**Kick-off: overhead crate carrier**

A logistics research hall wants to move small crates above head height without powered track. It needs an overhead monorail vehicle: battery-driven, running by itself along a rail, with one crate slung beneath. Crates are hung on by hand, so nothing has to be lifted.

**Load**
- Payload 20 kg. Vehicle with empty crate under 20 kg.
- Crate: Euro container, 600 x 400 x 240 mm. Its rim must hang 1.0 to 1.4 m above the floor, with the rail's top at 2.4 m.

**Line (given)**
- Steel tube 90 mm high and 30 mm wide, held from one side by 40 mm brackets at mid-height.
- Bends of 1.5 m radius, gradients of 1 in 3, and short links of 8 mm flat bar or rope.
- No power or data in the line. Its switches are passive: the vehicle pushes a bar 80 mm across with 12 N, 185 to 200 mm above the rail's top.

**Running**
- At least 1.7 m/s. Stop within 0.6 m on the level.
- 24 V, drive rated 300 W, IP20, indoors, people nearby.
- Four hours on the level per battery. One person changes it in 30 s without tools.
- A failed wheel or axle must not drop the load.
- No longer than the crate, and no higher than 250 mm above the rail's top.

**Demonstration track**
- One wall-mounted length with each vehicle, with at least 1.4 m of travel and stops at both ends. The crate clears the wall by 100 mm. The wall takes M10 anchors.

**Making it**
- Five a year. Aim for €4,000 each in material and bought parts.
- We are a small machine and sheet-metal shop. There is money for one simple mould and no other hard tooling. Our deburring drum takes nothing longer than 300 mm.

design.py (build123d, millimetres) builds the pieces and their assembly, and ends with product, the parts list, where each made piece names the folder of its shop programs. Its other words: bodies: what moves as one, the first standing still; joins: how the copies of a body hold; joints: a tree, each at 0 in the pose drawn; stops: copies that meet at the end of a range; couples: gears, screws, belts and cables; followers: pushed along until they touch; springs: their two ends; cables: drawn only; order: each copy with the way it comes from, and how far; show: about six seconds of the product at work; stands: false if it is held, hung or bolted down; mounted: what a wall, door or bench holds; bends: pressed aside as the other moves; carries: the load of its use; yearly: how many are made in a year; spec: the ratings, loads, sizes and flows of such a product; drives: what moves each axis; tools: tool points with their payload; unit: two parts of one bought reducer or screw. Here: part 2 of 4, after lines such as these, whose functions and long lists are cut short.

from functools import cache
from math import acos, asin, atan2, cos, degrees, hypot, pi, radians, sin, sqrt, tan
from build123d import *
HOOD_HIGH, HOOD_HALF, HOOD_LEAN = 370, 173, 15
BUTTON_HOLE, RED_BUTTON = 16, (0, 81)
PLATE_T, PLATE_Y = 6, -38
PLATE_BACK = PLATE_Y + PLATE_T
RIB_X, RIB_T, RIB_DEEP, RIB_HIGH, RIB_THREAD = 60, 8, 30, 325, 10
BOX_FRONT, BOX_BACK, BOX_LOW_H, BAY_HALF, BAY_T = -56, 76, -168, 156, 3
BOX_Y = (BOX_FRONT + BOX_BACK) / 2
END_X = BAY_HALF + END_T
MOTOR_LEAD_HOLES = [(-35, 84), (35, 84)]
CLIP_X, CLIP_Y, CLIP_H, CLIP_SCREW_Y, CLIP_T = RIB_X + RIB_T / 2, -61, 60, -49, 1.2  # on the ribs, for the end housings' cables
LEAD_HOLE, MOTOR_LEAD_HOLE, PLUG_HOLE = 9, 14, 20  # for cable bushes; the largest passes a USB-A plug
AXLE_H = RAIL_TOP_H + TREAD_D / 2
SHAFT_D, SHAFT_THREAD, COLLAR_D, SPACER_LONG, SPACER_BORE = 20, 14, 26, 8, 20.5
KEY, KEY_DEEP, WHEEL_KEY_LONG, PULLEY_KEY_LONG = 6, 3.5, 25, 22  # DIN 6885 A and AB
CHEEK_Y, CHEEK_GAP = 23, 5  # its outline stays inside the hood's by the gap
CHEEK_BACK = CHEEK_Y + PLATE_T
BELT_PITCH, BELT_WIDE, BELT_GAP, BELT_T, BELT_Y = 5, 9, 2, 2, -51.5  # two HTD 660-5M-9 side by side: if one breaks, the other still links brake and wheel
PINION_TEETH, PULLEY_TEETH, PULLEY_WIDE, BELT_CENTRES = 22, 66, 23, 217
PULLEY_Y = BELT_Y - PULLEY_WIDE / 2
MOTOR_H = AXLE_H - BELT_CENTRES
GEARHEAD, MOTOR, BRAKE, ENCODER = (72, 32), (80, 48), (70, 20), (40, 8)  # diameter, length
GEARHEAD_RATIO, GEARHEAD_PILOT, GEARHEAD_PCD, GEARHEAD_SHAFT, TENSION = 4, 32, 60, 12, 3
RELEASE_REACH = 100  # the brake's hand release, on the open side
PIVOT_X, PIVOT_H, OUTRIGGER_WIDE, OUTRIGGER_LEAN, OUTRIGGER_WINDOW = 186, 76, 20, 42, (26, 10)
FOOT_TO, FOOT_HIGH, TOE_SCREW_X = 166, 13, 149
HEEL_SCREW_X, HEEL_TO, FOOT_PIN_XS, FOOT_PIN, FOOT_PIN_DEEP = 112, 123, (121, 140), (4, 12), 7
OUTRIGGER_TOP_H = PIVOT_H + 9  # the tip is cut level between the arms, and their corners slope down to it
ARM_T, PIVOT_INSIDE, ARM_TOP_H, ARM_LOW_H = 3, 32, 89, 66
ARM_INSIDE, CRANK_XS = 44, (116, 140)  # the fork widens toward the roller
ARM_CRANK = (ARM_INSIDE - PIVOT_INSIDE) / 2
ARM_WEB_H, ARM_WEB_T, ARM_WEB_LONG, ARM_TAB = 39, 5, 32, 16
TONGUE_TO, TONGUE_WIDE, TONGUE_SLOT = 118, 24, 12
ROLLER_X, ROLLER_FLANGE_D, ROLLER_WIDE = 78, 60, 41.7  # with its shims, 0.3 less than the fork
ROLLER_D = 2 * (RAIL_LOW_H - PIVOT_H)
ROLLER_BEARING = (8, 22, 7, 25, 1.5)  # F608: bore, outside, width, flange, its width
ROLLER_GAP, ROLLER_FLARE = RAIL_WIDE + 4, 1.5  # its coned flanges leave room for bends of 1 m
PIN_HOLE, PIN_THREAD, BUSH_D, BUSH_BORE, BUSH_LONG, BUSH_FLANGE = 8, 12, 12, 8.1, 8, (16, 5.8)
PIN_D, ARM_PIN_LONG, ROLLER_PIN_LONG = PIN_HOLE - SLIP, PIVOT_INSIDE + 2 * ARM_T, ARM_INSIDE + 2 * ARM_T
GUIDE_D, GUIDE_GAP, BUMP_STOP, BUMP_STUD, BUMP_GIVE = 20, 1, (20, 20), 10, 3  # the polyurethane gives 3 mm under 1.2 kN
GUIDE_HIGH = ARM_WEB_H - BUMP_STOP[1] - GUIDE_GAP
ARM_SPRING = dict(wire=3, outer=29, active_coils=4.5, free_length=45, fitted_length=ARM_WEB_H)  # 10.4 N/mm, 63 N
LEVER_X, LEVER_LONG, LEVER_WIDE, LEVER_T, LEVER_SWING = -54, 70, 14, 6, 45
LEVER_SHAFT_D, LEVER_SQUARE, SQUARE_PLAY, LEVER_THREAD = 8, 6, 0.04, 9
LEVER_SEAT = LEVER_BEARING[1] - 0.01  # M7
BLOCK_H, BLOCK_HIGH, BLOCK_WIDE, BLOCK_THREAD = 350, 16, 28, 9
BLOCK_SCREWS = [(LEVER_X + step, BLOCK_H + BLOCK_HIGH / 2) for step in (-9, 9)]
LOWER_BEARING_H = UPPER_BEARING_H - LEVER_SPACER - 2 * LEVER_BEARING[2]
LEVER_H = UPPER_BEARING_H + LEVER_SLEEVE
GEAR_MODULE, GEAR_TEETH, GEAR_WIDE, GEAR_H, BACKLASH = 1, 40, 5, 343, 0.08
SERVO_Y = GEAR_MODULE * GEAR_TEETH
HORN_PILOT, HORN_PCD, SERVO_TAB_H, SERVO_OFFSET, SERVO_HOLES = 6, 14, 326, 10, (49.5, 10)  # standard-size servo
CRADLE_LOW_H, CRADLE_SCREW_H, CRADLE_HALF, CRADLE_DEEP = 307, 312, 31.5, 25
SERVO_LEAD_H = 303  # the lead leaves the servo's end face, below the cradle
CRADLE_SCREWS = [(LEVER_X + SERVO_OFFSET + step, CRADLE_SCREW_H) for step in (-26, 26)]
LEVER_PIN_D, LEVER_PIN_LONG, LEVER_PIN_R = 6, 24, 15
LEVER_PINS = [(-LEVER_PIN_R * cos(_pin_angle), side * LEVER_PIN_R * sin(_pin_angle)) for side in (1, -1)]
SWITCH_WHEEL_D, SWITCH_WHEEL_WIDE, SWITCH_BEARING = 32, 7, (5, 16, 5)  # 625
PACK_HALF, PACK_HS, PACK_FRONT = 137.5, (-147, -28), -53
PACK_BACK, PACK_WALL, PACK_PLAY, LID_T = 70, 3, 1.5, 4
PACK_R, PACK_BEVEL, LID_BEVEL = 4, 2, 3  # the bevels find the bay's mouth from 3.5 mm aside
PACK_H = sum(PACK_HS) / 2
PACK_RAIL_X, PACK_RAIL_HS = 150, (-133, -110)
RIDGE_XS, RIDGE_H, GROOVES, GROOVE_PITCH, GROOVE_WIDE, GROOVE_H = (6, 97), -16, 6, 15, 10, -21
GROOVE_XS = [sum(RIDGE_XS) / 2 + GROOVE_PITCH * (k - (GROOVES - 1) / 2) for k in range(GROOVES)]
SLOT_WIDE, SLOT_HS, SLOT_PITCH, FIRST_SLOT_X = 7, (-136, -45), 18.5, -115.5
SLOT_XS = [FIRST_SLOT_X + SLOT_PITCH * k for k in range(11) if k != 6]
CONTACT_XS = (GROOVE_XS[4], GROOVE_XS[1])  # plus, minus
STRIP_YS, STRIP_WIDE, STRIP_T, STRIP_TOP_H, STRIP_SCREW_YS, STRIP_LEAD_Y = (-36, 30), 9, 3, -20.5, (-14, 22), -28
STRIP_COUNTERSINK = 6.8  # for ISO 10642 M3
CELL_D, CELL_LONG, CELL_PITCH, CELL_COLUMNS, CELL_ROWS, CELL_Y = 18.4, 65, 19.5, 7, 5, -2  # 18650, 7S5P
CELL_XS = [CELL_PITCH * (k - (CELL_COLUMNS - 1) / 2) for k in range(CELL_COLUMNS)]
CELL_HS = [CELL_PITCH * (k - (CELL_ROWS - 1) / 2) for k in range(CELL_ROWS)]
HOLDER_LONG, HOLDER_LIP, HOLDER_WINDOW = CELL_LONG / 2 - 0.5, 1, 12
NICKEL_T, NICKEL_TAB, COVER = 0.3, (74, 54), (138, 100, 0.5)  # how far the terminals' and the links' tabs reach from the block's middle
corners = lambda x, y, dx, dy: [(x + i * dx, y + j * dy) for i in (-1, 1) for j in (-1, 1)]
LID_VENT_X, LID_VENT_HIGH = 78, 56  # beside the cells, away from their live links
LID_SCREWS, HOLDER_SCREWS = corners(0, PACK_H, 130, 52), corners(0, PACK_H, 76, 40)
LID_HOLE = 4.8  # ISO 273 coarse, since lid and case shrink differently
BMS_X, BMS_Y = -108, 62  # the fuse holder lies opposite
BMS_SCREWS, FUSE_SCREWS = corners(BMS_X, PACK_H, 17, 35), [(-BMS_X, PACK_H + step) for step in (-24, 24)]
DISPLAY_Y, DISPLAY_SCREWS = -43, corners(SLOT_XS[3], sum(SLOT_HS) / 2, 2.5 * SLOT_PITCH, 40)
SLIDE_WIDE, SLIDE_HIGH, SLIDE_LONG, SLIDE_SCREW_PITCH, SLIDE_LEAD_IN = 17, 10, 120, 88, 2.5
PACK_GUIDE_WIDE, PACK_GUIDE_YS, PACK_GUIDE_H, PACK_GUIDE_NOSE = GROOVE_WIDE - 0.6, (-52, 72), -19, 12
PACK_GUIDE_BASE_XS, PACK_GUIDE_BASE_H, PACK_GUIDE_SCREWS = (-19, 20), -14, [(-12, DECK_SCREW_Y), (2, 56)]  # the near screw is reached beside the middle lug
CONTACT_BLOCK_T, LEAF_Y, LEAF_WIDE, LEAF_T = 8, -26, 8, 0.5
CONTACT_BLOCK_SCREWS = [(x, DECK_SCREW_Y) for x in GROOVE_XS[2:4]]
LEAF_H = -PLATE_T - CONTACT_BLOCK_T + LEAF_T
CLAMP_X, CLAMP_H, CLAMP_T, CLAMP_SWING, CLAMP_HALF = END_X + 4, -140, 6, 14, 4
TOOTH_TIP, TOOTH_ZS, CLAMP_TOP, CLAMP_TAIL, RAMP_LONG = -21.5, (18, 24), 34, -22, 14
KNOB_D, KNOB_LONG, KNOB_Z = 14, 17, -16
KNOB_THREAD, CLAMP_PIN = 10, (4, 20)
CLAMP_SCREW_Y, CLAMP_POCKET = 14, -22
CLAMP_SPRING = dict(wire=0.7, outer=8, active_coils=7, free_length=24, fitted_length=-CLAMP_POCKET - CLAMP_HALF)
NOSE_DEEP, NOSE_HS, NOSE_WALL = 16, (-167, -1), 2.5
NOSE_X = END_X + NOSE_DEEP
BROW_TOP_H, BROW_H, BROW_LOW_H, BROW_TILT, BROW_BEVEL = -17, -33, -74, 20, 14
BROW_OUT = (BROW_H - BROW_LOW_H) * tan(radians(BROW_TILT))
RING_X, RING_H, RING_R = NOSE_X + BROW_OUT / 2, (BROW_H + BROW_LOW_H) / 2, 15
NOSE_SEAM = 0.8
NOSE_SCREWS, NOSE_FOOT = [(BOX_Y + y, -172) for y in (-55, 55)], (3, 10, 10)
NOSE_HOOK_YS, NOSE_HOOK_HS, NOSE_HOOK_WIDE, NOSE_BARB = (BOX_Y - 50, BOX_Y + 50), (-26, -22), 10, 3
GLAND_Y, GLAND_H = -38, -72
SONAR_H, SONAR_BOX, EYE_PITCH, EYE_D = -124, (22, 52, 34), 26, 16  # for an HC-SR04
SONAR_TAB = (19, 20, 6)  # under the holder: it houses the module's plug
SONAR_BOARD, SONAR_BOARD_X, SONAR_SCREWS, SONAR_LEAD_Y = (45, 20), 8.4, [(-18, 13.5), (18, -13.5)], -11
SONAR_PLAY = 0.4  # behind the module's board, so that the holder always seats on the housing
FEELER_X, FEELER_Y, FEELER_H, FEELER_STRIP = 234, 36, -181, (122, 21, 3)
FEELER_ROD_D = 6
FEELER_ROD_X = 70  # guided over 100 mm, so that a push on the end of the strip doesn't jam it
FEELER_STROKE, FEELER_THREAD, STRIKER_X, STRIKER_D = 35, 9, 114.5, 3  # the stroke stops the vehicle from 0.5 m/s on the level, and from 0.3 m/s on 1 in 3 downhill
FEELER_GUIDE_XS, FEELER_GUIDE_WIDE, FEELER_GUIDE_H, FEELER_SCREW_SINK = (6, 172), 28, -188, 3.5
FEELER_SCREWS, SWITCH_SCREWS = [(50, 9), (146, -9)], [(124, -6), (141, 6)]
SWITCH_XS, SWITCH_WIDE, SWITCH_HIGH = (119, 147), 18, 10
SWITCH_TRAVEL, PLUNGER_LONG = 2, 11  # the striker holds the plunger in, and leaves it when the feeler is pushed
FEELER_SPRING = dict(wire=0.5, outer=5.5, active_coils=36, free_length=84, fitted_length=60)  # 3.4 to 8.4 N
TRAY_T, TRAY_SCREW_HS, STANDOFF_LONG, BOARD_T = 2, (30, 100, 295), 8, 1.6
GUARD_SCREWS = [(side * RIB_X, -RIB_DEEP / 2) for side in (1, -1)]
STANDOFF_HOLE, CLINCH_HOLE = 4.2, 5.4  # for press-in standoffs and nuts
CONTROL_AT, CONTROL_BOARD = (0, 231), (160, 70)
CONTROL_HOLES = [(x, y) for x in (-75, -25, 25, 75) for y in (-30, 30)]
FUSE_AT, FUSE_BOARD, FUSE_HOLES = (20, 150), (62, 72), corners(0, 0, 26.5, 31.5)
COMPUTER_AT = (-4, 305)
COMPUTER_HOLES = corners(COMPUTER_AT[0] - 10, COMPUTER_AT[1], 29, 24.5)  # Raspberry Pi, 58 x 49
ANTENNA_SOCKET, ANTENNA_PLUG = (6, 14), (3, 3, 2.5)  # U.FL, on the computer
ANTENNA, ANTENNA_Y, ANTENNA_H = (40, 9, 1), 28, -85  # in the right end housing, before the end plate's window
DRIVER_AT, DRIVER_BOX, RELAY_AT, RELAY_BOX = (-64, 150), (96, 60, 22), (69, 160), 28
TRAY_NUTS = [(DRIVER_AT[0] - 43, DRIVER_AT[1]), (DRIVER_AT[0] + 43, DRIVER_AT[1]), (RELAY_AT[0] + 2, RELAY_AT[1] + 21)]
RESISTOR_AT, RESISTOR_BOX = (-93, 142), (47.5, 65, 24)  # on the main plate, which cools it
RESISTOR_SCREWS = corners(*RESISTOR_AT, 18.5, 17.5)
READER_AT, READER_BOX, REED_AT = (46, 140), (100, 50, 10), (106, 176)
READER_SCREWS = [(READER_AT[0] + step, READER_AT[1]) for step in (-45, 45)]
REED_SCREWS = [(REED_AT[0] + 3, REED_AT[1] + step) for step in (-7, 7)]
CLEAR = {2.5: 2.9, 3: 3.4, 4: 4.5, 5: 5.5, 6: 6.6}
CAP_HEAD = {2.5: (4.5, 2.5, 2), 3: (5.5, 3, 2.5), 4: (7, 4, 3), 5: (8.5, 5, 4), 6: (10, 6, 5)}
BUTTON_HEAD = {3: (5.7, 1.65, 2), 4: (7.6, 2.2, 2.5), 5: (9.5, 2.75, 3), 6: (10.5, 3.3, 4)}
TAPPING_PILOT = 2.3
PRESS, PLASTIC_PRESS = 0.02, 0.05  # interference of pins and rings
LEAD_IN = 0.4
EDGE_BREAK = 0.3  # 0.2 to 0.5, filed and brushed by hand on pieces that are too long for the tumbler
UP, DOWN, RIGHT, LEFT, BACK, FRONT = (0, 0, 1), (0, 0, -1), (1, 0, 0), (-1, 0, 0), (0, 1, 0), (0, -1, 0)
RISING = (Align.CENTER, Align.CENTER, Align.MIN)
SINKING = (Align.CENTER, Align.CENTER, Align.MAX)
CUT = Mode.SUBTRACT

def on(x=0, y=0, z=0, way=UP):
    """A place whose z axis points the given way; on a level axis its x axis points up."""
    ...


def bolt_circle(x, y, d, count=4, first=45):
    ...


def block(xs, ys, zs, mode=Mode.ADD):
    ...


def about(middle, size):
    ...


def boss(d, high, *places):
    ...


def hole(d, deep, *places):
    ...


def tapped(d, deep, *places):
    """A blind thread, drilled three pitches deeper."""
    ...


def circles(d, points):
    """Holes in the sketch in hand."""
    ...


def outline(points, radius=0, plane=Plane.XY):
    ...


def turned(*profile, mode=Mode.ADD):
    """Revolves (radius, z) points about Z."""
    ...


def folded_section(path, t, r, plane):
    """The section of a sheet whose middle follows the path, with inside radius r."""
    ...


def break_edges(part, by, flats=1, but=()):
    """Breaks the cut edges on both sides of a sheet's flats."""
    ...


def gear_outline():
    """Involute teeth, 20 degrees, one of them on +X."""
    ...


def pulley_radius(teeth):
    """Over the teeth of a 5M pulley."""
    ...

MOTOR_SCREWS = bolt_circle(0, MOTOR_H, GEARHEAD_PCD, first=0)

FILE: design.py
def make_arm(side=1):
    """Cranked in toward the pivot. With its mirror image and a web it makes a fork."""
    web, low, crank = about(ROLLER_X, ARM_WEB_LONG), ARM_WEB_H - 5, -side * ARM_CRANK
    with BuildPart() as part:
        extrude(folded_section([(0, 0), (CRANK_XS[0], 0), (CRANK_XS[1], crank), (2 * PIVOT_X, crank)], ARM_T, ARM_T + 1, Plane.XY), 2 * ARM_TOP_H, both=True)
        with BuildSketch(Plane.XZ):
            add(outline([(web[0], low), (web[1], low), (web[1], ARM_LOW_H - 14), (web[1] + 14, ARM_LOW_H), (PIVOT_X + 9, ARM_LOW_H), (PIVOT_X + 9, OUTRIGGER_TOP_H), (PIVOT_X - 20, ARM_TOP_H), (web[0], ARM_TOP_H)], 4))
            circles(PIN_HOLE, [(ROLLER_X, PIVOT_H), (PIVOT_X, PIVOT_H)])
            with Locations((ROLLER_X, ARM_WEB_H + ARM_WEB_T / 2)):
                Rectangle(ARM_TAB + 0.2, ARM_WEB_T + 0.2, mode=CUT)
        extrude(amount=ARM_INSIDE, both=True, mode=Mode.INTERSECT)
    return part.part


def make_mirrored_arm():
    return make_arm(side=-1)


def make_arm_web():
    """Passes under the roller and sits on the spring; its tabs are welded into the arms, and its forked tongue reaches under the up-stop."""
    with BuildPart() as part:
        with BuildSketch():
            Rectangle(ARM_WEB_LONG, ARM_INSIDE)
            Rectangle(ARM_TAB, ARM_INSIDE + 2 * ARM_T)
            Rectangle(TONGUE_TO - ROLLER_X, TONGUE_WIDE, align=(Align.MIN, Align.CENTER))
            with Locations((TONGUE_TO - ROLLER_X, 0)):
                SlotCenterToCenter(2 * (TONGUE_TO - HEEL_SCREW_X + 2), TONGUE_SLOT, mode=CUT)
            circles(CLEAR[4], [(0, 0)])
        extrude(amount=ARM_WEB_T)
    return part.part


def make_roller():
    """The bearings' flanges lie sunk in its faces."""
    bore, recess, half = (ROLLER_BEARING[1] - PLASTIC_PRESS) / 2, ROLLER_BEARING[3] / 2 + 0.25, ROLLER_WIDE / 2
    sunk = half - ROLLER_BEARING[4]
    side = [(bore, sunk - 0.4), (bore + 0.4, sunk), (recess, sunk), (recess, half), (ROLLER_FLANGE_D / 2, half), (ROLLER_FLANGE_D / 2, ROLLER_GAP / 2 + ROLLER_FLARE), (ROLLER_D / 2, ROLLER_GAP / 2)]
    with BuildPart() as part:
        turned(*side, *[(r, -z) for r, z in side[::-1]])
    return part.part


def make_arm_pin(long=ARM_PIN_LONG):
    """Passes through both arms."""
    r, half = PIN_D / 2, long / 2
    with BuildPart() as part:
        turned((0, -half), (r - 0.3, -half), (r, 0.3 - half), (r, half - 0.3), (r - 0.3, half), (0, half))
        tapped(5, PIN_THREAD, on(z=-half, way=DOWN), on(z=half))
    return part.part


def make_roller_pin():
    return make_arm_pin(ROLLER_PIN_LONG)


def make_bush():
    bore, r, (flange, high) = BUSH_BORE / 2, (BUSH_D + PLASTIC_PRESS) / 2, BUSH_FLANGE
    with BuildPart() as part:
        turned((bore, -BUSH_LONG), (r - 0.4, -BUSH_LONG), (r, 0.4 - BUSH_LONG), (r, 0), (flange / 2, 0), (flange / 2, high), (bore, high))
    return part.part


def make_spring_guide():
    r = GUIDE_D / 2
    with BuildPart() as part:
        turned((2, 0), (r, 0), (r, GUIDE_HIGH - 0.3), (r - 0.3, GUIDE_HIGH), (2, GUIDE_HIGH))  # tapped M4
    return part.part


def make_spring(spring):
    with BuildPart() as part:
        boss(spring["outer"], spring["fitted_length"], on())
        hole(spring["outer"] - 2 * spring["wire"], spring["fitted_length"], on(way=DOWN))
    return part.part


def make_arm_spring():
    return make_spring(ARM_SPRING)


# ---------------------------------------------------------------- switch lever

def make_lever_block():
    """Spans from main plate to cheek, over the wheel."""
    with BuildPart() as part:
        block(about(0, BLOCK_WIDE), (PLATE_BACK, CHEEK_Y), (0, BLOCK_HIGH))
        hole(LEVER_SEAT, BLOCK_HIGH, on(z=BLOCK_HIGH))
        chamfer(part.edges().filter_by(GeomType.CIRCLE), LEAD_IN)
        hole(LEVER_PIN_D - PRESS, BLOCK_HIGH, *[on(x, y, BLOCK_HIGH) for x, y in LEVER_PINS])
        tapped(4, BLOCK_THREAD, *[on(x - LEVER_X, y, h - BLOCK_H, way) for x, h in BLOCK_SCREWS for y, way in ((PLATE_BACK, FRONT), (CHEEK_Y, BACK))])
    return part.part


LEVER_SHAFT_SHOULDER = LOWER_BEARING_H - GEAR_H
LEVER_SHAFT_FLATS, LEVER_SHAFT_LONG = LEVER_H - GEAR_H - 0.5, LEVER_H + LEVER_T - GEAR_H - 0.5


def make_lever_shaft():
    """Gear and shaft in one, with a square for the lever."""
    r = (LEVER_SHAFT_D + 0.006) / 2  # k5
    with BuildPart() as part:
        extrude(gear_outline(), GEAR_WIDE)
        turned((0, GEAR_WIDE), (r + 1, GEAR_WIDE), (r + 1, LEVER_SHAFT_SHOULDER), (r, LEVER_SHAFT_SHOULDER), (r, LEVER_SHAFT_LONG - 0.4), (r - 0.4, LEVER_SHAFT_LONG), (0, LEVER_SHAFT_LONG))
        with BuildSketch(Plane.XY.offset(LEVER_SHAFT_FLATS)):
            Circle(r + 1)
            Rectangle(LEVER_SQUARE - SQUARE_PLAY, LEVER_SQUARE - SQUARE_PLAY, mode=CUT)
        extrude(amount=LEVER_T, mode=CUT)
        tapped(3, LEVER_THREAD, on(z=LEVER_SHAFT_LONG))
    return part.part


def make_servo_gear():
    with BuildPart() as part:
        extrude(gear_outline(), GEAR_WIDE)
        hole(HORN_PILOT, GEAR_WIDE, on(z=GEAR_WIDE))
        hole(CLEAR[3], GEAR_WIDE, *[on(x, y, GEAR_WIDE) for x, y in bolt_circle(0, 0, HORN_PCD)])
    return part.part


def make_lever():
    with BuildPart() as part:
        with BuildSketch():
            with Locations((-LEVER_LONG / 2, 0)):
                SlotCenterToCenter(LEVER_LONG, LEVER_WIDE)
            Rectangle(LEVER_SQUARE, LEVER_SQUARE, mode=CUT)
            circles(5, [(-LEVER_LONG, 0)])
        extrude(amount=LEVER_T)
    return part.part


def make_switch_wheel():
    """Its shoulder lies between bearing and lever, so that it can't come off either way."""
    r, seat, high = SWITCH_WHEEL_D / 2, (SWITCH_BEARING[1] - PLASTIC_PRESS) / 2, SWITCH_WHEEL_WIDE
    with BuildPart() as part:
        turned((seat + 0.3, 0), (r - 1, 0), (r, 1), (r, high - 1), (r - 1, high), (6, high), (6, SWITCH_BEARING[2]), (seat, SWITCH_BEARING[2]), (seat, 0.3))
    return part.part


def make_servo_cradle():
    with BuildPart() as part:
        block(about(0, 2 * CRADLE_HALF), (0, CRADLE_DEEP), (CRADLE_LOW_H, SERVO_TAB_H))
        block(about(0, 41), (0, CRADLE_DEEP - 3.5), (CRADLE_LOW_H, SERVO_TAB_H), CUT)
        hole(CLEAR[4], CRADLE_DEEP, *[on(x - LEVER_X - SERVO_OFFSET, 0, h, FRONT) for x, h in CRADLE_SCREWS])
        hole(TAPPING_PILOT, 9, *[on(x, y, SERVO_TAB_H) for x, y in corners(0, SERVO_Y - CHEEK_BACK, SERVO_HOLES[0] / 2, SERVO_HOLES[1] / 2)])
    return part.part


# ---------------------------------------------------------------- battery module, its slides, contacts and clamps

def bevelled_bar(xs, hs):
    """The battery's rails or its ridge, with a lead-in at both ends."""
    with BuildPart() as part:
        block(xs, (PACK_FRONT, PACK_BACK), hs)
        chamfer(part.faces().filter_by(Axis.Y).edges(), PACK_BEVEL)
    return part.part


def make_battery_case():
    inside, floor = PACK_HALF - PACK_WALL, PACK_FRONT + PACK_WALL
    notch_x, band = CLAMP_X + TOOTH_TIP - 1.5, (CLAMP_H + TOOTH_ZS[0] - 3, PACK_RAIL_HS[1])
    depth = (PACK_FRONT, PACK_BACK)
    bars = [bevelled_bar((-PACK_RAIL_X, PACK_RAIL_X), PACK_RAIL_HS), bevelled_bar(RIDGE_XS, (PACK_H, RIDGE_H))]
    with BuildPart() as part:
        with BuildSketch(Plane.XZ.offset(-PACK_FRONT)):
            with Locations((0, PACK_H)):
                RectangleRounded(2 * PACK_HALF, PACK_HS[1] - PACK_HS[0], PACK_R)
        extrude(amount=PACK_FRONT - PACK_BACK)
        chamfer(part.faces().sort_by(Axis.Y)[0].edges(), PACK_BEVEL)
        add(bars)
        block((-inside, inside), (floor, PACK_BACK), (PACK_HS[0] + PACK_WALL, PACK_HS[1] - PACK_WALL), CUT)
        boss(11, PACK_BACK - floor, *[on(x, floor, h, BACK) for x, h in LID_SCREWS])
        hole(5, 9, *[on(x, PACK_BACK, h, BACK) for x, h in LID_SCREWS])
        boss(7, DISPLAY_Y - floor, *[on(x, floor, h, BACK) for x, h in DISPLAY_SCREWS])
        hole(TAPPING_PILOT, 8.6, *[on(x, DISPLAY_Y, h, BACK) for x, h in DISPLAY_SCREWS])
        for x in SLOT_XS:
            block(about(x, SLOT_WIDE), (PACK_FRONT, floor), SLOT_HS, CUT)
        block((RIDGE_XS[0], inside - 4), (PACK_FRONT, PACK_FRONT + 0.6), about(-38, 2), CUT)
        for x in GROOVE_XS:
            block(about(x, GROOVE_WIDE), depth, (GROOVE_H, RIDGE_H), CUT)
        for x in CONTACT_XS:
            block(about(x, GROOVE_WIDE), (STRIP_YS[0] - 0.3, STRIP_YS[1] + 0.3), (STRIP_TOP_H - STRIP_T, GROOVE_H), CUT)
            hole(4, 10, *[on(x, y, GROOVE_H - 1) for y in STRIP_SCREW_YS])
            hole(6, 12, on(x, STRIP_LEAD_Y, GROOVE_H))
        # Ramps at both ends of each rail lift its clamp. The notch has one square flank and one ramp: the right clamp bars the way
        # to the far side and the left one the way to the near side, so that one button frees the pack.
        for side in (1, -1):
            block((side * notch_x, side * PACK_RAIL_X), about(BOX_Y, CLAMP_T + 1), band, CUT)
            for y, way in ((PACK_FRONT, 1), (PACK_BACK, -1), (BOX_Y + side * (CLAMP_T + 1) / 2, side)):
                ramp = [(side * notch_x, y), (side * PACK_RAIL_X, y), (side * PACK_RAIL_X, y + way * RAMP_LONG)]
                extrude(outline(ramp, plane=Plane.XY.offset(band[0])), band[1] - band[0], dir=UP, mode=CUT)
    return part.part


def make_battery_lid():
    holder_y = CELL_Y + CELL_LONG - 0.5
    with BuildPart() as part:
        with BuildSketch(Plane.XZ.offset(-PACK_BACK)):
            with Locations((0, PACK_H)):
                RectangleRounded(2 * PACK_HALF, PACK_HS[1] - PACK_HS[0], PACK_R)
            circles(LID_HOLE, LID_SCREWS)
            with Locations((-LID_VENT_X, PACK_H), (LID_VENT_X, PACK_H)):
                Rectangle(SLOT_WIDE, LID_VENT_HIGH, mode=CUT)
        extrude(amount=-LID_T)
        chamfer(part.faces().sort_by(Axis.Y)[-1].outer_wire().edges(), LID_BEVEL)
        boss(11, PACK_BACK - holder_y, *[on(x, PACK_BACK, h, FRONT) for x, h in HOLDER_SCREWS])
        hole(5, 8, *[on(x, holder_y, h, FRONT) for x, h in HOLDER_SCREWS])
        boss(7, PACK_BACK - BMS_Y, *[on(x, PACK_BACK, h, FRONT) for x, h in BMS_SCREWS + FUSE_SCREWS])
        hole(TAPPING_PILOT, 9, *[on(x, BMS_Y, h, FRONT) for x, h in BMS_SCREWS + FUSE_SCREWS])
    return part.part


def make_cell_holder():
    """Two of them meet leg to leg. Their lips hold the cells lengthwise, and keep the links off the rims of the cans."""
    ears, cells = [(x, h - PACK_H) for x, h in HOLDER_SCREWS], [(x, h) for x in CELL_XS for h in CELL_HS]
    cell_end, deep = HOLDER_LONG - CELL_LONG / 2, 12
    with BuildPart() as part:
        with BuildSketch(Plane.XZ.offset(HOLDER_LIP - cell_end)):
            RectangleRounded(CELL_COLUMNS * CELL_PITCH + 8, CELL_ROWS * CELL_PITCH + 5, 4)
            circles(HOLDER_WINDOW, cells)
        extrude(amount=-HOLDER_LIP - deep)
        hole(CELL_D + 0.3, deep, *[on(x, cell_end, h, FRONT) for x, h in cells])
        boss(11, HOLDER_LONG, *[on(x, 0, h, BACK) for x, h in ears])
        hole(12, HOLDER_LIP - cell_end, *[on(x, 0, h, BACK) for x, h in ears])
        hole(CLEAR[4], HOLDER_LONG, *[on(x, 0, h, FRONT) for x, h in ears])
    return part.part


def make_contact_strip():
    with BuildPart() as part:
        block(about(0, STRIP_WIDE), STRIP_YS, (-STRIP_T, 0))
        with Locations(*[(0, y) for y in STRIP_SCREW_YS]):
            CounterSinkHole(CLEAR[3] / 2, STRIP_COUNTERSINK / 2, counter_sink_angle=90)
    return part.part


def make_contact_block():
    xs = (min(CONTACT_XS) - 8, max(CONTACT_XS) + 8)
    with BuildPart() as part:
        block(xs, (-8, 12), (-CONTACT_BLOCK_T, 0))
        for x in CONTACT_XS:
            block(about(x, LEAF_WIDE + 0.4), (-8, 12), (-CONTACT_BLOCK_T, LEAF_T - CONTACT_BLOCK_T), CUT)
        hole(5, CONTACT_BLOCK_T - 1.2, *[on(x, 0, -CONTACT_BLOCK_T, DOWN) for x in CONTACT_XS])
        hole(CLEAR[4], CONTACT_BLOCK_T, *[on(x, y - LEAF_Y) for x, y in CONTACT_BLOCK_SCREWS])
        hole(8, 4, *[on(x, y - LEAF_Y, -CONTACT_BLOCK_T, DOWN) for x, y in CONTACT_BLOCK_SCREWS])
    return part.part


def make_contact_leaf():
    """Its knee rides in a groove of the battery's ridge, from either side."""
    root, knee = -LEAF_T / 2, STRIP_TOP_H - LEAF_H - 0.1
    with BuildPart() as part:
        extrude(folded_section([(-6, root), (14, root), (36, knee), (44, knee + 3.5)], LEAF_T, 2, Plane.YZ), LEAF_WIDE / 2, both=True)
        hole(CLEAR[4], LEAF_T, on())
    return part.part


def make_slide_strip():
    """Carries a rail of the pack, and leaves it free sideways. Its bevelled ends lift a pack that lies low in the wall's opening."""
    with BuildPart() as part:
        block((-SLIDE_WIDE, 0), about(0, SLIDE_LONG), about(0, SLIDE_HIGH))
        chamfer([edge for edge in part.faces().filter_by(Axis.Y).edges() if edge.center().X < 0], SLIDE_LEAD_IN)
        hole(5, 10, *[on(0, y, 0, RIGHT) for y in about(0, SLIDE_SCREW_PITCH)])
    return part.part


def make_pack_guide():
    """Its rib runs in a groove of the ridge: a guide so narrow can't wedge the pack. The rib's pointed ends centre it."""
    (near, far), half = PACK_GUIDE_YS, PACK_GUIDE_WIDE / 2
    side = [(2, near), (half, near + PACK_GUIDE_NOSE), (half, far - PACK_GUIDE_NOSE), (2, far)]
    with BuildPart() as part:
        block(PACK_GUIDE_BASE_XS, PACK_GUIDE_YS, (PACK_GUIDE_BASE_H, -PLATE_T))
        extrude(outline(side + [(-x, y) for x, y in side[::-1]], plane=Plane((GROOVE_XS[0], 0, PACK_GUIDE_H))), PACK_GUIDE_BASE_H - PACK_GUIDE_H, dir=UP)
        hole(CLEAR[4], -PACK_GUIDE_BASE_H, *[on(x, y) for x, y in PACK_GUIDE_SCREWS])
        hole(8, 4, *[on(x, y, PACK_GUIDE_BASE_H, DOWN) for x, y in PACK_GUIDE_SCREWS])
    return part.part


def make_clamp():
    inner, (low, high) = -CLAMP_HALF, TOOTH_ZS
    with BuildPart() as part:
        with BuildSketch(Plane.XZ):
            add(outline([(inner, CLAMP_TAIL), (CLAMP_HALF, CLAMP_TAIL), (CLAMP_HALF, CLAMP_HALF), (0, CLAMP_TOP), (inner, CLAMP_TOP), (inner, high), (TOOTH_TIP, high), (TOOTH_TIP, low), (inner, low)], 0.8))
            circles(CLAMP_PIN[0] + 0.1, [(0, 0)])
        extrude(amount=CLAMP_T / 2, both=True)
        hole(CLEAR[3], 2 * CLAMP_HALF, on(CLAMP_HALF, 0, KNOB_Z, RIGHT))
    return part.part


def make_clamp_block():
    """Carries the clamp's pin; its spring pocket reaches through the end plate, and the pocket's mouth stops the clamp."""
    swing, zs, slot = radians(CLAMP_SWING), about(KNOB_Z, 14), CLAMP_T / 2 + 0.3
    mouth = lambda z: (z * tan(swing) - CLAMP_HALF / cos(swing), z)
    with BuildPart() as part:
        block((-CLAMP_HALF, 0), about(0, 2 * CLAMP_SCREW_Y + 10), zs)
        block((-CLAMP_HALF, 5), (-10, 10), (zs[1], 6))
        block((CLAMP_POCKET - 2, -CLAMP_HALF), (-8, 8), zs)
        extrude(outline([mouth(-30), (8, -30), (8, 8), (-8, 8), (-8, zs[1]), mouth(zs[1])], plane=Plane.XZ), slot, both=True, mode=CUT)
        hole(CLAMP_SPRING["outer"] + 1, -CLAMP_POCKET, on(0, 0, KNOB_Z, RIGHT))
        block((-2.5, 0), about(0, KNOB_D + 2), (zs[0], zs[1] + 2), CUT)  # the button sinks in here
        hole(CLAMP_PIN[0] - PRESS, CLAMP_PIN[1], on(0, CLAMP_PIN[1] / 2, 0, BACK))
        hole(CLEAR[3], CLAMP_HALF, *[on(0, y, KNOB_Z, RIGHT) for y in (-CLAMP_SCREW_Y, CLAMP_SCREW_Y)])
    return part.part


def make_clamp_button():
    r = KNOB_D / 2
    with BuildPart() as part:
        turned((0, 0), (r - 0.5, 0), (r, 0.5), (r, KNOB_LONG - 2), (r - 2, KNOB_LONG), (0, KNOB_LONG))
        tapped(3, KNOB_THREAD, on(way=DOWN))
    return part.part


def make_clamp_spring():
    return make_spring(CLAMP_SPRING)


# ---------------------------------------------------------------- end housings and feelers

def ring_place():
    """The middle of the brow's lower face, on which the light ring lies."""
    tilt = radians(BROW_TILT)
    return Plane((RING_X, BOX_Y, RING_H), x_dir=BACK, z_dir=(cos(tilt), 0, -sin(tilt)))

def make_end_housing():
    """Hangs in the end plate by two hooks, and is screwed to it from outside by its feet."""
    wall, (low, top) = NOSE_WALL, NOSE_HS
    brow = [(NOSE_X, BROW_TOP_H), (NOSE_X + BROW_OUT, BROW_H), (NOSE_X, BROW_LOW_H)]
    with BuildPart() as part:
        extrude(outline(brow, plane=Plane.XZ.offset(-BOX_FRONT)), BOX_BACK - BOX_FRONT, dir=BACK)
        extrude(outline([(BOX_FRONT, BROW_H), (BOX_FRONT, BROW_LOW_H), (GLAND_Y + 24, BROW_LOW_H)], plane=Plane.YZ.offset(NOSE_X)), BROW_OUT, dir=RIGHT, mode=CUT)  # room for the gland
        for y, way in ((BOX_FRONT, 1), (BOX_BACK, -1)):
            extrude(outline([(NOSE_X, y), (NOSE_X + BROW_OUT, y), (NOSE_X + BROW_OUT, y + way * BROW_BEVEL)]), -low, dir=DOWN, mode=CUT)
        block((END_X, NOSE_X), (BOX_FRONT, BOX_BACK), NOSE_HS)
        block((END_X, NOSE_X - wall), (BOX_FRONT + wall, BOX_BACK - wall), (low + wall, top - wall), CUT)
        extrude(outline([(NOSE_X - wall, BROW_TOP_H - 2), (NOSE_X + BROW_OUT - 3, BROW_H - 0.5), (NOSE_X - wall, BROW_LOW_H)], plane=Plane.XZ.offset(-GLAND_Y - 27)), BOX_BACK - BROW_BEVEL - GLAND_Y - 27, dir=BACK, mode=CUT)
        block((NOSE_X - NOSE_SEAM / 2, NOSE_X), about(BOX_Y, NOSE_SEAM), (BROW_TOP_H, top), CUT)
        for y in NOSE_HOOK_YS:
            behind = BAY_HALF - 0.3
            block((behind, NOSE_X + 4), about(y, NOSE_HOOK_WIDE), NOSE_HOOK_HS)
            block((behind - 4, behind), about(y, NOSE_HOOK_WIDE), (NOSE_HOOK_HS[0] - NOSE_BARB, NOSE_HOOK_HS[1]))
        for y, h in NOSE_SCREWS:
            block((END_X, END_X + NOSE_FOOT[0]), about(y, NOSE_FOOT[1]), about(h, NOSE_FOOT[2]))
        hole(CLEAR[4], NOSE_FOOT[0], *[on(END_X, y, h, LEFT) for y, h in NOSE_SCREWS])
        # Lifted off its hooks, it clears the outrigger's toe, the main plate's tip and the clamp's block, at either end of the vehicle.
        for x, y, wide in ((FOOT_TO, 0, OUTRIGGER_WIDE), (HOOD_HALF, PLATE_Y + PLATE_T / 2, PLATE_T)):
            for middle in (y, 2 * BOX_Y - y):
                block((END_X, x + 1), about(middle, wide + 2), (top - wall, top), CUT)
        block((END_X, CLAMP_X + 1), about(BOX_Y, 2 * CLAMP_SCREW_Y + 12), (low, low + wall), CUT)
        hole(12.4, wall, on(NOSE_X, GLAND_Y, GLAND_H, RIGHT))
        hole(6, 4, ring_place().location * Pos(RING_R))
        boss(3, SONAR_BOARD_X - SONAR_PLAY, *[on(NOSE_X, y, h, RIGHT) for y, h in corners(BOX_Y, SONAR_H, SONAR_BOARD[0] / 2 - 1.7, SONAR_BOARD[1] / 2 - 1.7)])  # they back the ultrasonic module's corners
        hole(CLEAR[3], wall, *[on(NOSE_X, BOX_Y + y, SONAR_H + z, RIGHT) for y, z in SONAR_SCREWS])
        hole(12, wall, on(NOSE_X, BOX_Y + SONAR_LEAD_Y, SONAR_H, RIGHT))
        with BuildSketch(Plane.YZ.offset(END_X)):  # the clamp's button stands in this notch
            with Locations((BOX_Y, CLAMP_H + KNOB_Z - 10)):
                SlotCenterToCenter(20, KNOB_D + 3, rotation=90)
        extrude(amount=NOSE_DEEP, mode=CUT)
    return part.part


def make_sonar_holder():
    """The module's board lies on four corner ledges, clear of its crystal and solder joints."""
    (deep, wide, high), (long, tall), (tab_deep, tab_wide, tab_high) = SONAR_BOX, [size + 0.6 for size in SONAR_BOARD], SONAR_TAB
    with BuildPart() as part:
        with BuildSketch(Plane.YZ):
            RectangleRounded(wide + 4, high + 2, 2)
        extrude(amount=8)
        with BuildSketch(Plane.YZ):
            RectangleRounded(wide, high, 2)
        extrude(amount=deep)
        block((0, tab_deep), about(0, tab_wide), (-high / 2 - tab_high, 0))
        block((0, SONAR_BOARD_X + BOARD_T), about(0, long), about(0, tall), CUT)
        block((0, deep - 2), about(0, long), about(0, tall - 6), CUT)
        block((0, deep - 2), about(0, long - 6), about(0, tall), CUT)
        block((0, tab_deep - 5), about(0, tab_wide - 3), (1.5 - high / 2 - tab_high, 0), CUT)
        hole(EYE_D + 0.5, 2, *[on(deep, y, 0, RIGHT) for y in about(0, EYE_PITCH)])
        hole(TAPPING_PILOT, 9, *[on(0, y, z, LEFT) for y, z in SONAR_SCREWS])
    return part.part


def make_feeler_strip():
    """Balanced on its screw, on which it slips if it is twisted."""
    with BuildPart() as part:
        with BuildSketch(Plane.YZ):
            RectangleRounded(*FEELER_STRIP[:2], 1.5)
            circles(CLEAR[3], [(0, 0)])
        extrude(amount=FEELER_STRIP[2])
    return part.part


def make_feeler_rod():
    r, long = FEELER_ROD_D / 2, FEELER_X - FEELER_ROD_X
    with BuildPart() as part:
        turned((0, 0), (r - 0.3, 0), (r, 0.3), (r, long - 0.3), (r - 0.3, long), (0, long))
        tapped(3, FEELER_THREAD, on(z=long))
        hole(STRIKER_D - PRESS, FEELER_ROD_D, on(r, 0, STRIKER_X - FEELER_ROD_X, RIGHT))
    return part.part


def make_feeler_guide():
    """The striker's slot keeps the rod from turning and ends its stroke; the switch lies beyond that stroke."""
    with BuildPart() as part:
        block(FEELER_GUIDE_XS, about(0, FEELER_GUIDE_WIDE), (FEELER_GUIDE_H, BOX_LOW_H))
        block((END_X, FEELER_GUIDE_XS[1]), about(0, FEELER_GUIDE_WIDE), (BOX_LOW_H - 6, BOX_LOW_H), CUT)
        hole(FEELER_ROD_D + 0.4, FEELER_GUIDE_XS[1] - FEELER_ROD_X + FEELER_SPRING["fitted_length"], on(FEELER_GUIDE_XS[1], 0, FEELER_H, RIGHT))
        block(about(STRIKER_X - FEELER_STROKE / 2, FEELER_STROKE + STRIKER_D), about(0, STRIKER_D + 0.6), (FEELER_GUIDE_H, FEELER_H), CUT)
        hole(CLEAR[3], 30, *[on(x, y, FEELER_GUIDE_H, DOWN) for x, y in FEELER_SCREWS])
        hole(6.2, FEELER_SCREW_SINK, *[on(x, y, FEELER_GUIDE_H, DOWN) for x, y in FEELER_SCREWS])
        hole(TAPPING_PILOT, 8, *[on(x, y, FEELER_GUIDE_H, DOWN) for x, y in SWITCH_SCREWS])
    return part.part


def make_feeler_spring():
    return make_spring(FEELER_SPRING)


# ---------------------------------------------------------------- tray and boards

def placed(middle, points):
    return [(middle[0] + x, middle[1] + y) for x, y in points]


BOARD_HOLES = placed(CONTROL_AT, CONTROL_HOLES) + placed(FUSE_AT, FUSE_HOLES)


def make_tray(edge_break=EDGE_BREAK):
    """Carries the electronics, and with the ribs encloses the belts."""
    neck = RIB_X + RIB_T - 2
    with BuildPart() as part:
        with BuildSketch(Plane.XZ):
            add(outline([(-neck, 1), (neck, 1), (neck, 110), (84, 128), (84, 272), (neck, 338), (-neck, 338), (-86, 272), (-116, 184), (-116, 114), (-neck, 104)], 4))
            circles(CLEAR[4], [(x, h) for x in (-RIB_X, RIB_X) for h in TRAY_SCREW_HS])
            circles(STANDOFF_HOLE, BOARD_HOLES + COMPUTER_HOLES)
            circles(CLINCH_HOLE, TRAY_NUTS)
            circles(11.5, [(0, MOTOR_H), (0, AXLE_H)])
            circles(9, MOTOR_SCREWS)  # the belts are tensioned through these
            circles(MOTOR_LEAD_HOLE, MOTOR_LEAD_HOLES)
        extrude(amount=TRAY_T)
        break_edges(part, edge_break)
    return part.part


def make_belt_guard():
    """Shuts the top of the belts' shaft between plate, ribs and tray."""
    with BuildPart() as part:
        with BuildSketch():
            with Locations((0, -RIB_DEEP / 2)):
                RectangleRounded(2 * RIB_X + 14, RIB_DEEP - 1, 2)
            circles(CLEAR[4], GUARD_SCREWS)
        extrude(amount=TRAY_T)
    return part.part


def bare_board(size, holes):
    with BuildPart() as part:
        with BuildSketch():
            Rectangle(*size)
            circles(3.2, holes)
        extrude(amount=BOARD_T)
    return part.part


def make_control_board():
    return bare_board(CONTROL_BOARD, CONTROL_HOLES)


def make_fuse_board():
    return bare_board(FUSE_BOARD, FUSE_HOLES)


# ---------------------------------------------------------------- standard parts

def key_socket(across, top, deep):
    with BuildSketch(Plane.XY.offset(top)) as sketch:
        RegularPolygon(across / 2, 6, major_radius=False)
    extrude(sketch.sketch, -deep, mode=CUT)


def hexagon(across, z, high):
    with BuildSketch(Plane.XY.offset(z)) as sketch:
        RegularPolygon(across / 2, 6, major_radius=False)
    extrude(sketch.sketch, high)


@cache
def make_cap_screw(d, long):
    head, high, key = CAP_HEAD[d]
    with BuildPart() as part:
        turned((0, -long), (0.4 * d, -long), (d / 2, 0.1 * d - long), (d / 2, 0), (head / 2, 0), (head / 2, 0.9 * high), (0.45 * head, high), (0, high))
        key_socket(key, high, high / 2)
    return part.part


@cache
def make_button_screw(d, long):
    head, high, key = BUTTON_HEAD[d]
    with BuildPart() as part:
        with BuildSketch(Plane.XZ):
            with BuildLine():
                Polyline((0.2 * head, high), (0, high), (0, -long), (0.4 * d, -long), (d / 2, 0.1 * d - long), (d / 2, 0), (head / 2, 0), (head / 2, 0.15 * high))
                RadiusArc((head / 2, 0.15 * high), (0.2 * head, high), -0.6 * head)
            make_face()
        revolve(axis=Axis.Z)
        key_socket(key, high, 0.6 * high)
    return part.part


@cache
def make_countersunk_screw():
    with BuildPart() as part:
        turned((0, -8), (1.2, -8), (1.5, -7.7), (1.5, -1.86), (3.36, 0), (0, 0))
        key_socket(2, 0, 1.1)
    return part.part


@cache
def make_tapping_screw(long):
    with BuildPart() as part:
        turned((0, -long), (0.3, -long), (1.45, 2.3 - long), (1.45, 0), (2.75, 0), (2.75, 1.4), (1.8, 2.4), (0, 2.4))
        block(about(0, 3), about(0, 0.7), (1.2, 2.4), CUT)
        block(about(0, 0.7), about(0, 3), (1.2, 2.4), CUT)
    return part.part


@cache
def make_ring(bore, outside, high):
    """Washers, shims, sleeves, standoffs and the inner rings of bearings."""
    with BuildPart() as part:
        turned((bore / 2, 0), (outside / 2, 0), (outside / 2, high), (bore / 2, high))
    return part.part


@cache
def make_insert(d, long):
    with BuildPart() as part:
        turned((d / 2, 0), (d / 2 + 0.5, 0), (d / 2 + 0.5, -long), (d / 2, -long))
    return part.part


@cache
def make_dowel(d, long):
    with BuildPart() as part:
        boss(d, long, on())
        chamfer(part.edges().filter_by(GeomType.CIRCLE), d / 10)
    return part.part


@cache
def make_cable_bush(d):
    with BuildPart() as part:
        turned((d / 2 - 1.5, -PLATE_T), (d / 2, -PLATE_T), (d / 2, 0), (d / 2 + 1.5, 0), (d / 2 + 1.5, 1.5), (d / 2 - 1.5, 1.5))
    return part.part


def make_cable_clip():
    """A loop round a 4 mm cable along X, and a double tab with its screw on the origin."""
    reach, r = CLIP_Y - CLIP_SCREW_Y, 2 + CLIP_T
    with BuildPart() as part:
        block(about(0, 9), (reach, 4.5), (0, 2 * CLIP_T))
        boss(2 * r, 9, on(-4.5, reach, r, RIGHT))
        hole(4.1, 9, on(4.5, reach, r, RIGHT))
        hole(CLEAR[4], 2 * CLIP_T, on(z=2 * CLIP_T))
    return part.part


def make_rubber_stop(d, long, stud, stud_long):
    with BuildPart() as part:
        boss(d, long, on())
        boss(stud, stud_long, on(way=DOWN))
    return part.part


def make_lock_nut():
    with BuildPart() as part:
        hexagon(10, 0, 5.2)
        turned((0, 5.2), (4.7, 5.2), (4, 7), (0, 7))
        hole(6, 7, on(z=7))
    return part.part


def make_clinch_nut():
    with BuildPart() as part:
        turned((2, -0.9), (2.7, -0.9), (2.7, 0), (3.95, 0), (3.95, 2), (2, 2))
    return part.part


def make_hood_spacer(long):
    with BuildPart() as part:
        hexagon(8, 0, long)
        boss(5, PLATE_T, on(way=DOWN))
        hole(5, 12, on(z=long))
    return part.part


def race(bearing):
    """The diameter at which a bearing's two rings meet."""
    return bearing[0] + 0.32 * (bearing[1] - bearing[0])


def make_inner_ring(bearing):
    return make_ring(bearing[0], race(bearing), bearing[2])


def make_outer_ring(bearing):
    """A flange, if there is one, lies at z = 0."""
    with BuildPart() as part:
        boss(bearing[1], bearing[2], on())
        if bearing[3:]:
            boss(*bearing[3:], on())
        hole(race(bearing) + 0.1, bearing[2], on(way=DOWN))
    return part.part


def make_key(long, square_end=False):
    with BuildPart() as part:
        with BuildSketch():
            SlotOverall(long, KEY, rotation=90)
            if square_end:
                Rectangle(KEY, long / 2, align=(Align.CENTER, Align.MAX))
        extrude(amount=KEY)
    return part.part


# ---------------------------------------------------------------- bought drives

def pulley_blank(teeth, bore, key, key_to):
    r = pulley_radius(teeth)
    with BuildPart() as part:
        with BuildSketch():
            Circle(r)
            with PolarLocations(r - 0.6, teeth):
                Circle(1.6, mode=CUT)
            Circle(bore / 2, mode=CUT)
            Rectangle(key_to, key, align=(Align.MIN, Align.CENTER), mode=CUT)
        extrude(amount=PULLEY_WIDE)
    return part.part


def make_wheel_pulley():
    return pulley_blank(PULLEY_TEETH, SHAFT_D, KEY, SHAFT_D / 2 + 2.8)


def make_motor_pulley():
    blank, flange = pulley_blank(PINION_TEETH, GEARHEAD_SHAFT, 4, GEARHEAD_SHAFT / 2 + 1.8), make_ring(18, 40, 1)
    with BuildPart() as part:
        add(blank)
        with Locations((0, 0, 0), (0, 0, PULLEY_WIDE - 1)):
            add(flange)
    return part.part


def make_belt():
    small, big = pulley_radius(PINION_TEETH), pulley_radius(PULLEY_TEETH)
    with BuildPart() as part:
        with BuildSketch(Plane.XZ):
            add(two_circles(small + BELT_T, big + BELT_T, BELT_CENTRES))
            add(two_circles(small, big, BELT_CENTRES), mode=CUT)
        extrude(amount=BELT_WIDE / 2, both=True)
    return part.part


def two_circles(first, second, apart):
    """The area that a line encloses round a circle at the origin and another above it."""
    rise = (first - second) / apart
    run = sqrt(1 - rise ** 2)
    a, b = (first * run, first * rise), (second * run, apart + second * rise)
    with BuildSketch() as sketch:
        with BuildLine():
            Line(a, b)
            ThreePointArc(b, (0, apart + second), (-b[0], b[1]))
            Line((-b[0], b[1]), (-a[0], a[1]))
            ThreePointArc((-a[0], a[1]), (0, -first), a)
        make_face()
    return sketch.sketch


GEARHEAD_THREADS = [(h - MOTOR_H, x) for x, h in MOTOR_SCREWS]
MOTOR_Z = GEARHEAD[1]
BRAKE_Z = MOTOR_Z + MOTOR[1]
ENCODER_Z = BRAKE_Z + BRAKE[1]
PINION_SEAT = PULLEY_Y + PULLEY_WIDE - PLATE_BACK


def make_gearhead():
    with BuildPart() as part:
        boss(*GEARHEAD, on())
        boss(GEARHEAD_PILOT, 4, on(way=DOWN))
        hole(17.1, 20, on(z=16))
        hole(46, GEARHEAD[1] - 12, on(z=GEARHEAD[1]))
        hole(5, 12, *[on(x, y, 0, DOWN) for x, y in GEARHEAD_THREADS])
    return part.part


def make_planet_carrier():
    tip = PINION_SEAT - PULLEY_WIDE + 0.5
    with BuildPart() as part:
        turned((0, tip), (GEARHEAD_SHAFT / 2, tip), (GEARHEAD_SHAFT / 2, PINION_SEAT), (8.5, PINION_SEAT), (8.5, 12.2), (22.5, 12.2), (22.5, MOTOR_Z - 1), (5.1, MOTOR_Z - 1), (5.1, 17), (0, 17))
        block((0, GEARHEAD_SHAFT / 2 + 1.5), about(0, 4), (tip + 2, PINION_SEAT - 2))  # its key
        hole(4, 10, on(z=tip, way=DOWN))
    return part.part


def make_stator():
    r, long = MOTOR[0] / 2, MOTOR[1]
    with BuildPart() as part:
        turned((5.05, 0), (r - 1, 0), (r, 1), (r, 6), (r - 0.6, 6), (r - 0.6, long - 6), (r, long - 6), (r, long - 1), (r - 1, long), (5.05, long), (5.05, long - 7), (23, long - 7), (23, 7), (5.05, 7))
        with Locations((MOTOR_LEAD_HOLES[0][1] - MOTOR_H - 3, MOTOR_LEAD_HOLES[0][0] + 2.5, 14)):  # its plug
            Box(19, 12, 14, rotation=(0, 0, -45))
    return part.part


def make_rotor():
    """Its shaft carries the sun wheel in front, and brake disc and encoder disc behind."""
    with BuildPart() as part:
        boss(10, ENCODER_Z + 5 - 18, on(z=18 - MOTOR_Z))
        boss(45, MOTOR[1] - 14.4, on(z=7.2))
    return part.part


def make_brake():
    r, long = BRAKE[0] / 2, BRAKE[1]
    with BuildPart() as part:
        turned((5.2, 0), (r, 0), (r, 3), (r - 5, 3), (r - 5, 6), (r, 6), (r, long - 1), (r - 1, long), (5.2, long))
        boss(6, RELEASE_REACH - r + 2, on(0, 2 - r, long - 7, FRONT))
        with Locations((0, -RELEASE_REACH, long - 7)):
            Sphere(8)
    return part.part


def make_encoder():
    with BuildPart() as part:
        boss(*ENCODER, on())
        fillet(part.edges().sort_by(Axis.Z)[-1], 1.5)
        hole(10.4, 5.5, on(way=DOWN))
    return part.part


def make_servo():
    """Its output stands on the origin, level with the underside of its tabs."""
    with BuildPart() as part:
        block(about(SERVO_OFFSET, 40), about(0, 20), (-27, 10))
        block(about(SERVO_OFFSET, 55), about(0, 18), (0, 2.5))
        block((SERVO_OFFSET - 24, SERVO_OFFSET), about(0, 7), about(SERVO_LEAD_H - SERVO_TAB_H, 4))  # the lead's strain relief
        boss(13, 2, on(z=10))
        hole(6, 8, on(z=12))
        hole(CLEAR[3], 2.5, *[on(x, y, 2.5) for x, y in corners(SERVO_OFFSET, 0, SERVO_HOLES[0] / 2, SERVO_HOLES[1] / 2)])
    return part.part


def make_servo_horn():
    with BuildPart() as part:
        boss(20, 4.5, on(way=DOWN))
        boss(5.9, 16, on(z=-13))
        hole(3, 4.5, *[on(x, y) for x, y in bolt_circle(0, 0, HORN_PCD)])
    return part.part


# ---------------------------------------------------------------- bought electrics

def make_cell():
    """Flat-topped; a groove parts the plus cap from the can's rim."""
    r = CELL_D / 2
    with BuildPart() as part:
        turned((0, 0), (r - 0.4, 0), (r, 0.5), (r, CELL_LONG - 0.5), (r - 0.4, CELL_LONG), (6.5, CELL_LONG), (6.5, CELL_LONG - 1.2), (4, CELL_LONG - 1.2), (4, CELL_LONG), (0, CELL_LONG))
    return part.part


def make_nickel_strip(columns):
    """Lies on the holder's lips, and reaches each cell with a dimple. Its lead is soldered to a tab: a link's points down, a terminal's outward."""
    cells = [(CELL_PITCH * (k - (columns - 1) / 2), h) for k in range(columns) for h in CELL_HS]
    with BuildPart() as part:
        block(about(0, (columns - 1) * CELL_PITCH + 12), (-NICKEL_T, 0), about(0, (CELL_ROWS - 1) * CELL_PITCH + 14))
        if columns > 1:
            block(about(0, 5), (-NICKEL_T, 0), (-NICKEL_TAB[1], 0))
        else:
            block((CELL_XS[-1] - NICKEL_TAB[0], 0), (-NICKEL_T, 0), about(0, 24))
        boss(7, HOLDER_LIP, *[on(x, 0, h, BACK) for x, h in cells])
        hole(7 - 2 * NICKEL_T, HOLDER_LIP, *[on(x, -NICKEL_T, h, FRONT) for x, h in cells])
    return part.part


def make_link_cover():
    with BuildPart() as part:
        block(about(0, COVER[0]), (-COVER[2], 0), about(0, COVER[1]))
    return part.part


def flat_unit(size, holes, d, *bodies):
    """A board or flange on z = 0 with its holes, and what stands on it: x, y, length, width, height."""
    with BuildPart() as part:
        block(about(0, size[0]), about(0, size[1]), (0, size[2]))
        for x, y, long, wide, high in bodies:
            block(about(x, long), about(y, wide), (size[2], size[2] + high))
        hole(d, size[2], *[on(x, y, 0, DOWN) for x, y in holes])
    return part.part


def make_management_board():
    return flat_unit((42, 78, BOARD_T), placed((-BMS_X, -PACK_H), BMS_SCREWS), 3.2, (0, 10, 34, 36, 6), (0, -24, 22, 6, 7))


def make_fuse_holder():
    return flat_unit((16, 58, 2), placed((BMS_X, -PACK_H), FUSE_SCREWS), 3.2, (0, 0, 14, 36, 12), (0, 0, 5, 19, 24))


def make_charge_display():
    holes = placed((-SLOT_XS[3], -sum(SLOT_HS) / 2), DISPLAY_SCREWS)
    with BuildPart() as part:
        add(flat_unit((100, 90, BOARD_T), holes, 3.2))
        with GridLocations(SLOT_PITCH, 10, 5, 9):
            Box(5, 5, 1.6, align=SINKING)
    return part.part


def make_computer():
    holes = placed((-COMPUTER_AT[0], -COMPUTER_AT[1]), COMPUTER_HOLES)
    ports = (35, -18, 19, 16, 13.5), (36, 1, 17, 13, 16), (36, 19, 17, 13, 16)
    return flat_unit((85, 56, BOARD_T), holes, 2.75, *ports, (-10, 24.5, 51, 5, 8.5), (-13, 3, 14, 14, 6), (-10, -23, 15, 11, 6), (-32, -25, 8, 6, 3), (*ANTENNA_SOCKET, *ANTENNA_PLUG))


def make_antenna():
    """A printed dipole with its adhesive back on x = 0; the lead is soldered to its middle."""
    long, wide, thick = ANTENNA
    with BuildPart() as part:
        block((-thick, 0), about(0, long), about(0, wide))
    return part.part


def make_motor_driver():
    long, wide, high = DRIVER_BOX
    fins = [(x, 0, 2, wide - 20, high - 2) for x in range(-32, 33, 8)]
    return flat_unit((long, wide, 2), placed((-DRIVER_AT[0], -DRIVER_AT[1]), TRAY_NUTS[:2]), CLEAR[4], (0, 0, long - 22, wide - 16, 13), (0, wide / 2 - 4, 60, 8, 12), (0, 4 - wide / 2, 60, 8, 12), *fins)


def make_braking_resistor():
    wide, long, high = RESISTOR_BOX
    fins = [(x, 0, 2, long, high - 4) for x in range(-12, 13, 6)]
    return flat_unit((wide, long, 4), placed((-RESISTOR_AT[0], -RESISTOR_AT[1]), RESISTOR_SCREWS), CLEAR[4], (0, 0, 26, long, high - 8), *fins)


def make_relay():
    with BuildPart() as part:
        block(about(0, RELAY_BOX), about(0, RELAY_BOX), (0, 25))
        block((-5, 9), (0, 27), (0, 2))
        for x, z in ((-8, 8), (8, 8), (-8, 18), (8, 18)):
            block(about(x, 6.3), (-RELAY_BOX / 2 - 10, 0), about(z, 0.8))
        hole(CLEAR[4], 2, on(TRAY_NUTS[2][0] - RELAY_AT[0], TRAY_NUTS[2][1] - RELAY_AT[1], 2))
    return part.part


def make_reader():
    long, wide, high = READER_BOX
    return flat_unit((long, wide, 2), placed((-READER_AT[0], -READER_AT[1]), READER_SCREWS), CLEAR[3], (0, 0, long - 20, wide, high - 2))


def make_reed_sensor():
    with BuildPart() as part:
        block((-7, 7), (0, 3), about(0, 23))
        block((-7, -1), (0, 6), about(0, 23))
        hole(CLEAR[3], 3, *[on(x - REED_AT[0], 0, h - REED_AT[1], FRONT) for x, h in REED_SCREWS])
    return part.part


def make_tag():
    with BuildPart() as part:
        block(about(0, 50), (-3, 0), about(0, 20))
    return part.part


def make_magnet():
    with BuildPart() as part:
        boss(15, 3, on())
    return part.part


def make_sonar():
    with BuildPart() as part:
        block((0, BOARD_T), about(0, SONAR_BOARD[0]), about(0, SONAR_BOARD[1]))
        block((BOARD_T, BOARD_T + 3.5), about(0, 10), (5, 9.5))  # crystal
        for y in (-13, 0, 13):  # chips
            block((-1.6, 0), about(y, 6), about(1, 9))
        block((-2.5, 0), about(0, 10.2), (-10, -7.5))  # right-angle header
        block((-3.5, 1.5), about(0, 10.6), (-20.5, -10))  # and its plug
        boss(EYE_D, 12, *[on(BOARD_T, y, 0, RIGHT) for y in about(0, EYE_PITCH)])
        hole(EYE_D - 3, 1.5, *[on(BOARD_T + 12, y, 0, RIGHT) for y in about(0, EYE_PITCH)])
    return part.part


def make_light_ring():
    with BuildPart() as part:
        turned((RING_R - 3.5, 0), (RING_R + 3.5, 0), (RING_R + 3.5, BOARD_T), (RING_R - 3.5, BOARD_T))
        with PolarLocations(RING_R, 12):
            Box(5, 5, 2 * BOARD_T, align=RISING)
    return part.part


def make_gland():
    with BuildPart() as part:
        hexagon(15, 0, 3.5)
        turned((0, -8), (6, -8), (6, 5.5), (8.4, 5.5), (8.4, 16), (6, 22), (0, 22))
        hole(6, 30, on(z=22))
    return part.part


def make_panel_nut(bore, across, high):
    with BuildPart() as part:
        hexagon(across, 0, high)
        hole(bore, high, on(z=high))
    return part.part


def make_limit_switch():
    with BuildPart() as part:
        block(SWITCH_XS, about(0, SWITCH_WIDE), (-SWITCH_HIGH, 0))
        hole(4.1, PLUNGER_LONG, on(SWITCH_XS[0], 0, -SWITCH_HIGH / 2, LEFT))
        hole(3.1, SWITCH_HIGH, *[on(x, y) for x, y in SWITCH_SCREWS])
    return part.part


def make_plunger():
    with BuildPart() as part:
        boss(4, PLUNGER_LONG, on())
    return part.part


def make_push_button(high):
    with BuildPart() as part:
        turned((0, -18), (BUTTON_HOLE / 2, -18), (BUTTON_HOLE / 2, 0), (9.3, 0), (9.3, 1), (7.5, 2.5), (6.2, 2.5), (6.2, high - 1), (4.5, high), (0, high))
    return part.part


def make_stop_button():
    with BuildPart() as part:
        turned((0, -14), (11, -14), (11, 0), (15, 0), (15, 4), (16.5, 4), (16.5, 22), (19, 28), (19, 38), (17, 42), (10, 44), (0, 44.5))
        block((10, 11), about(0, 12), (-14, -9), CUT)
    return part.part
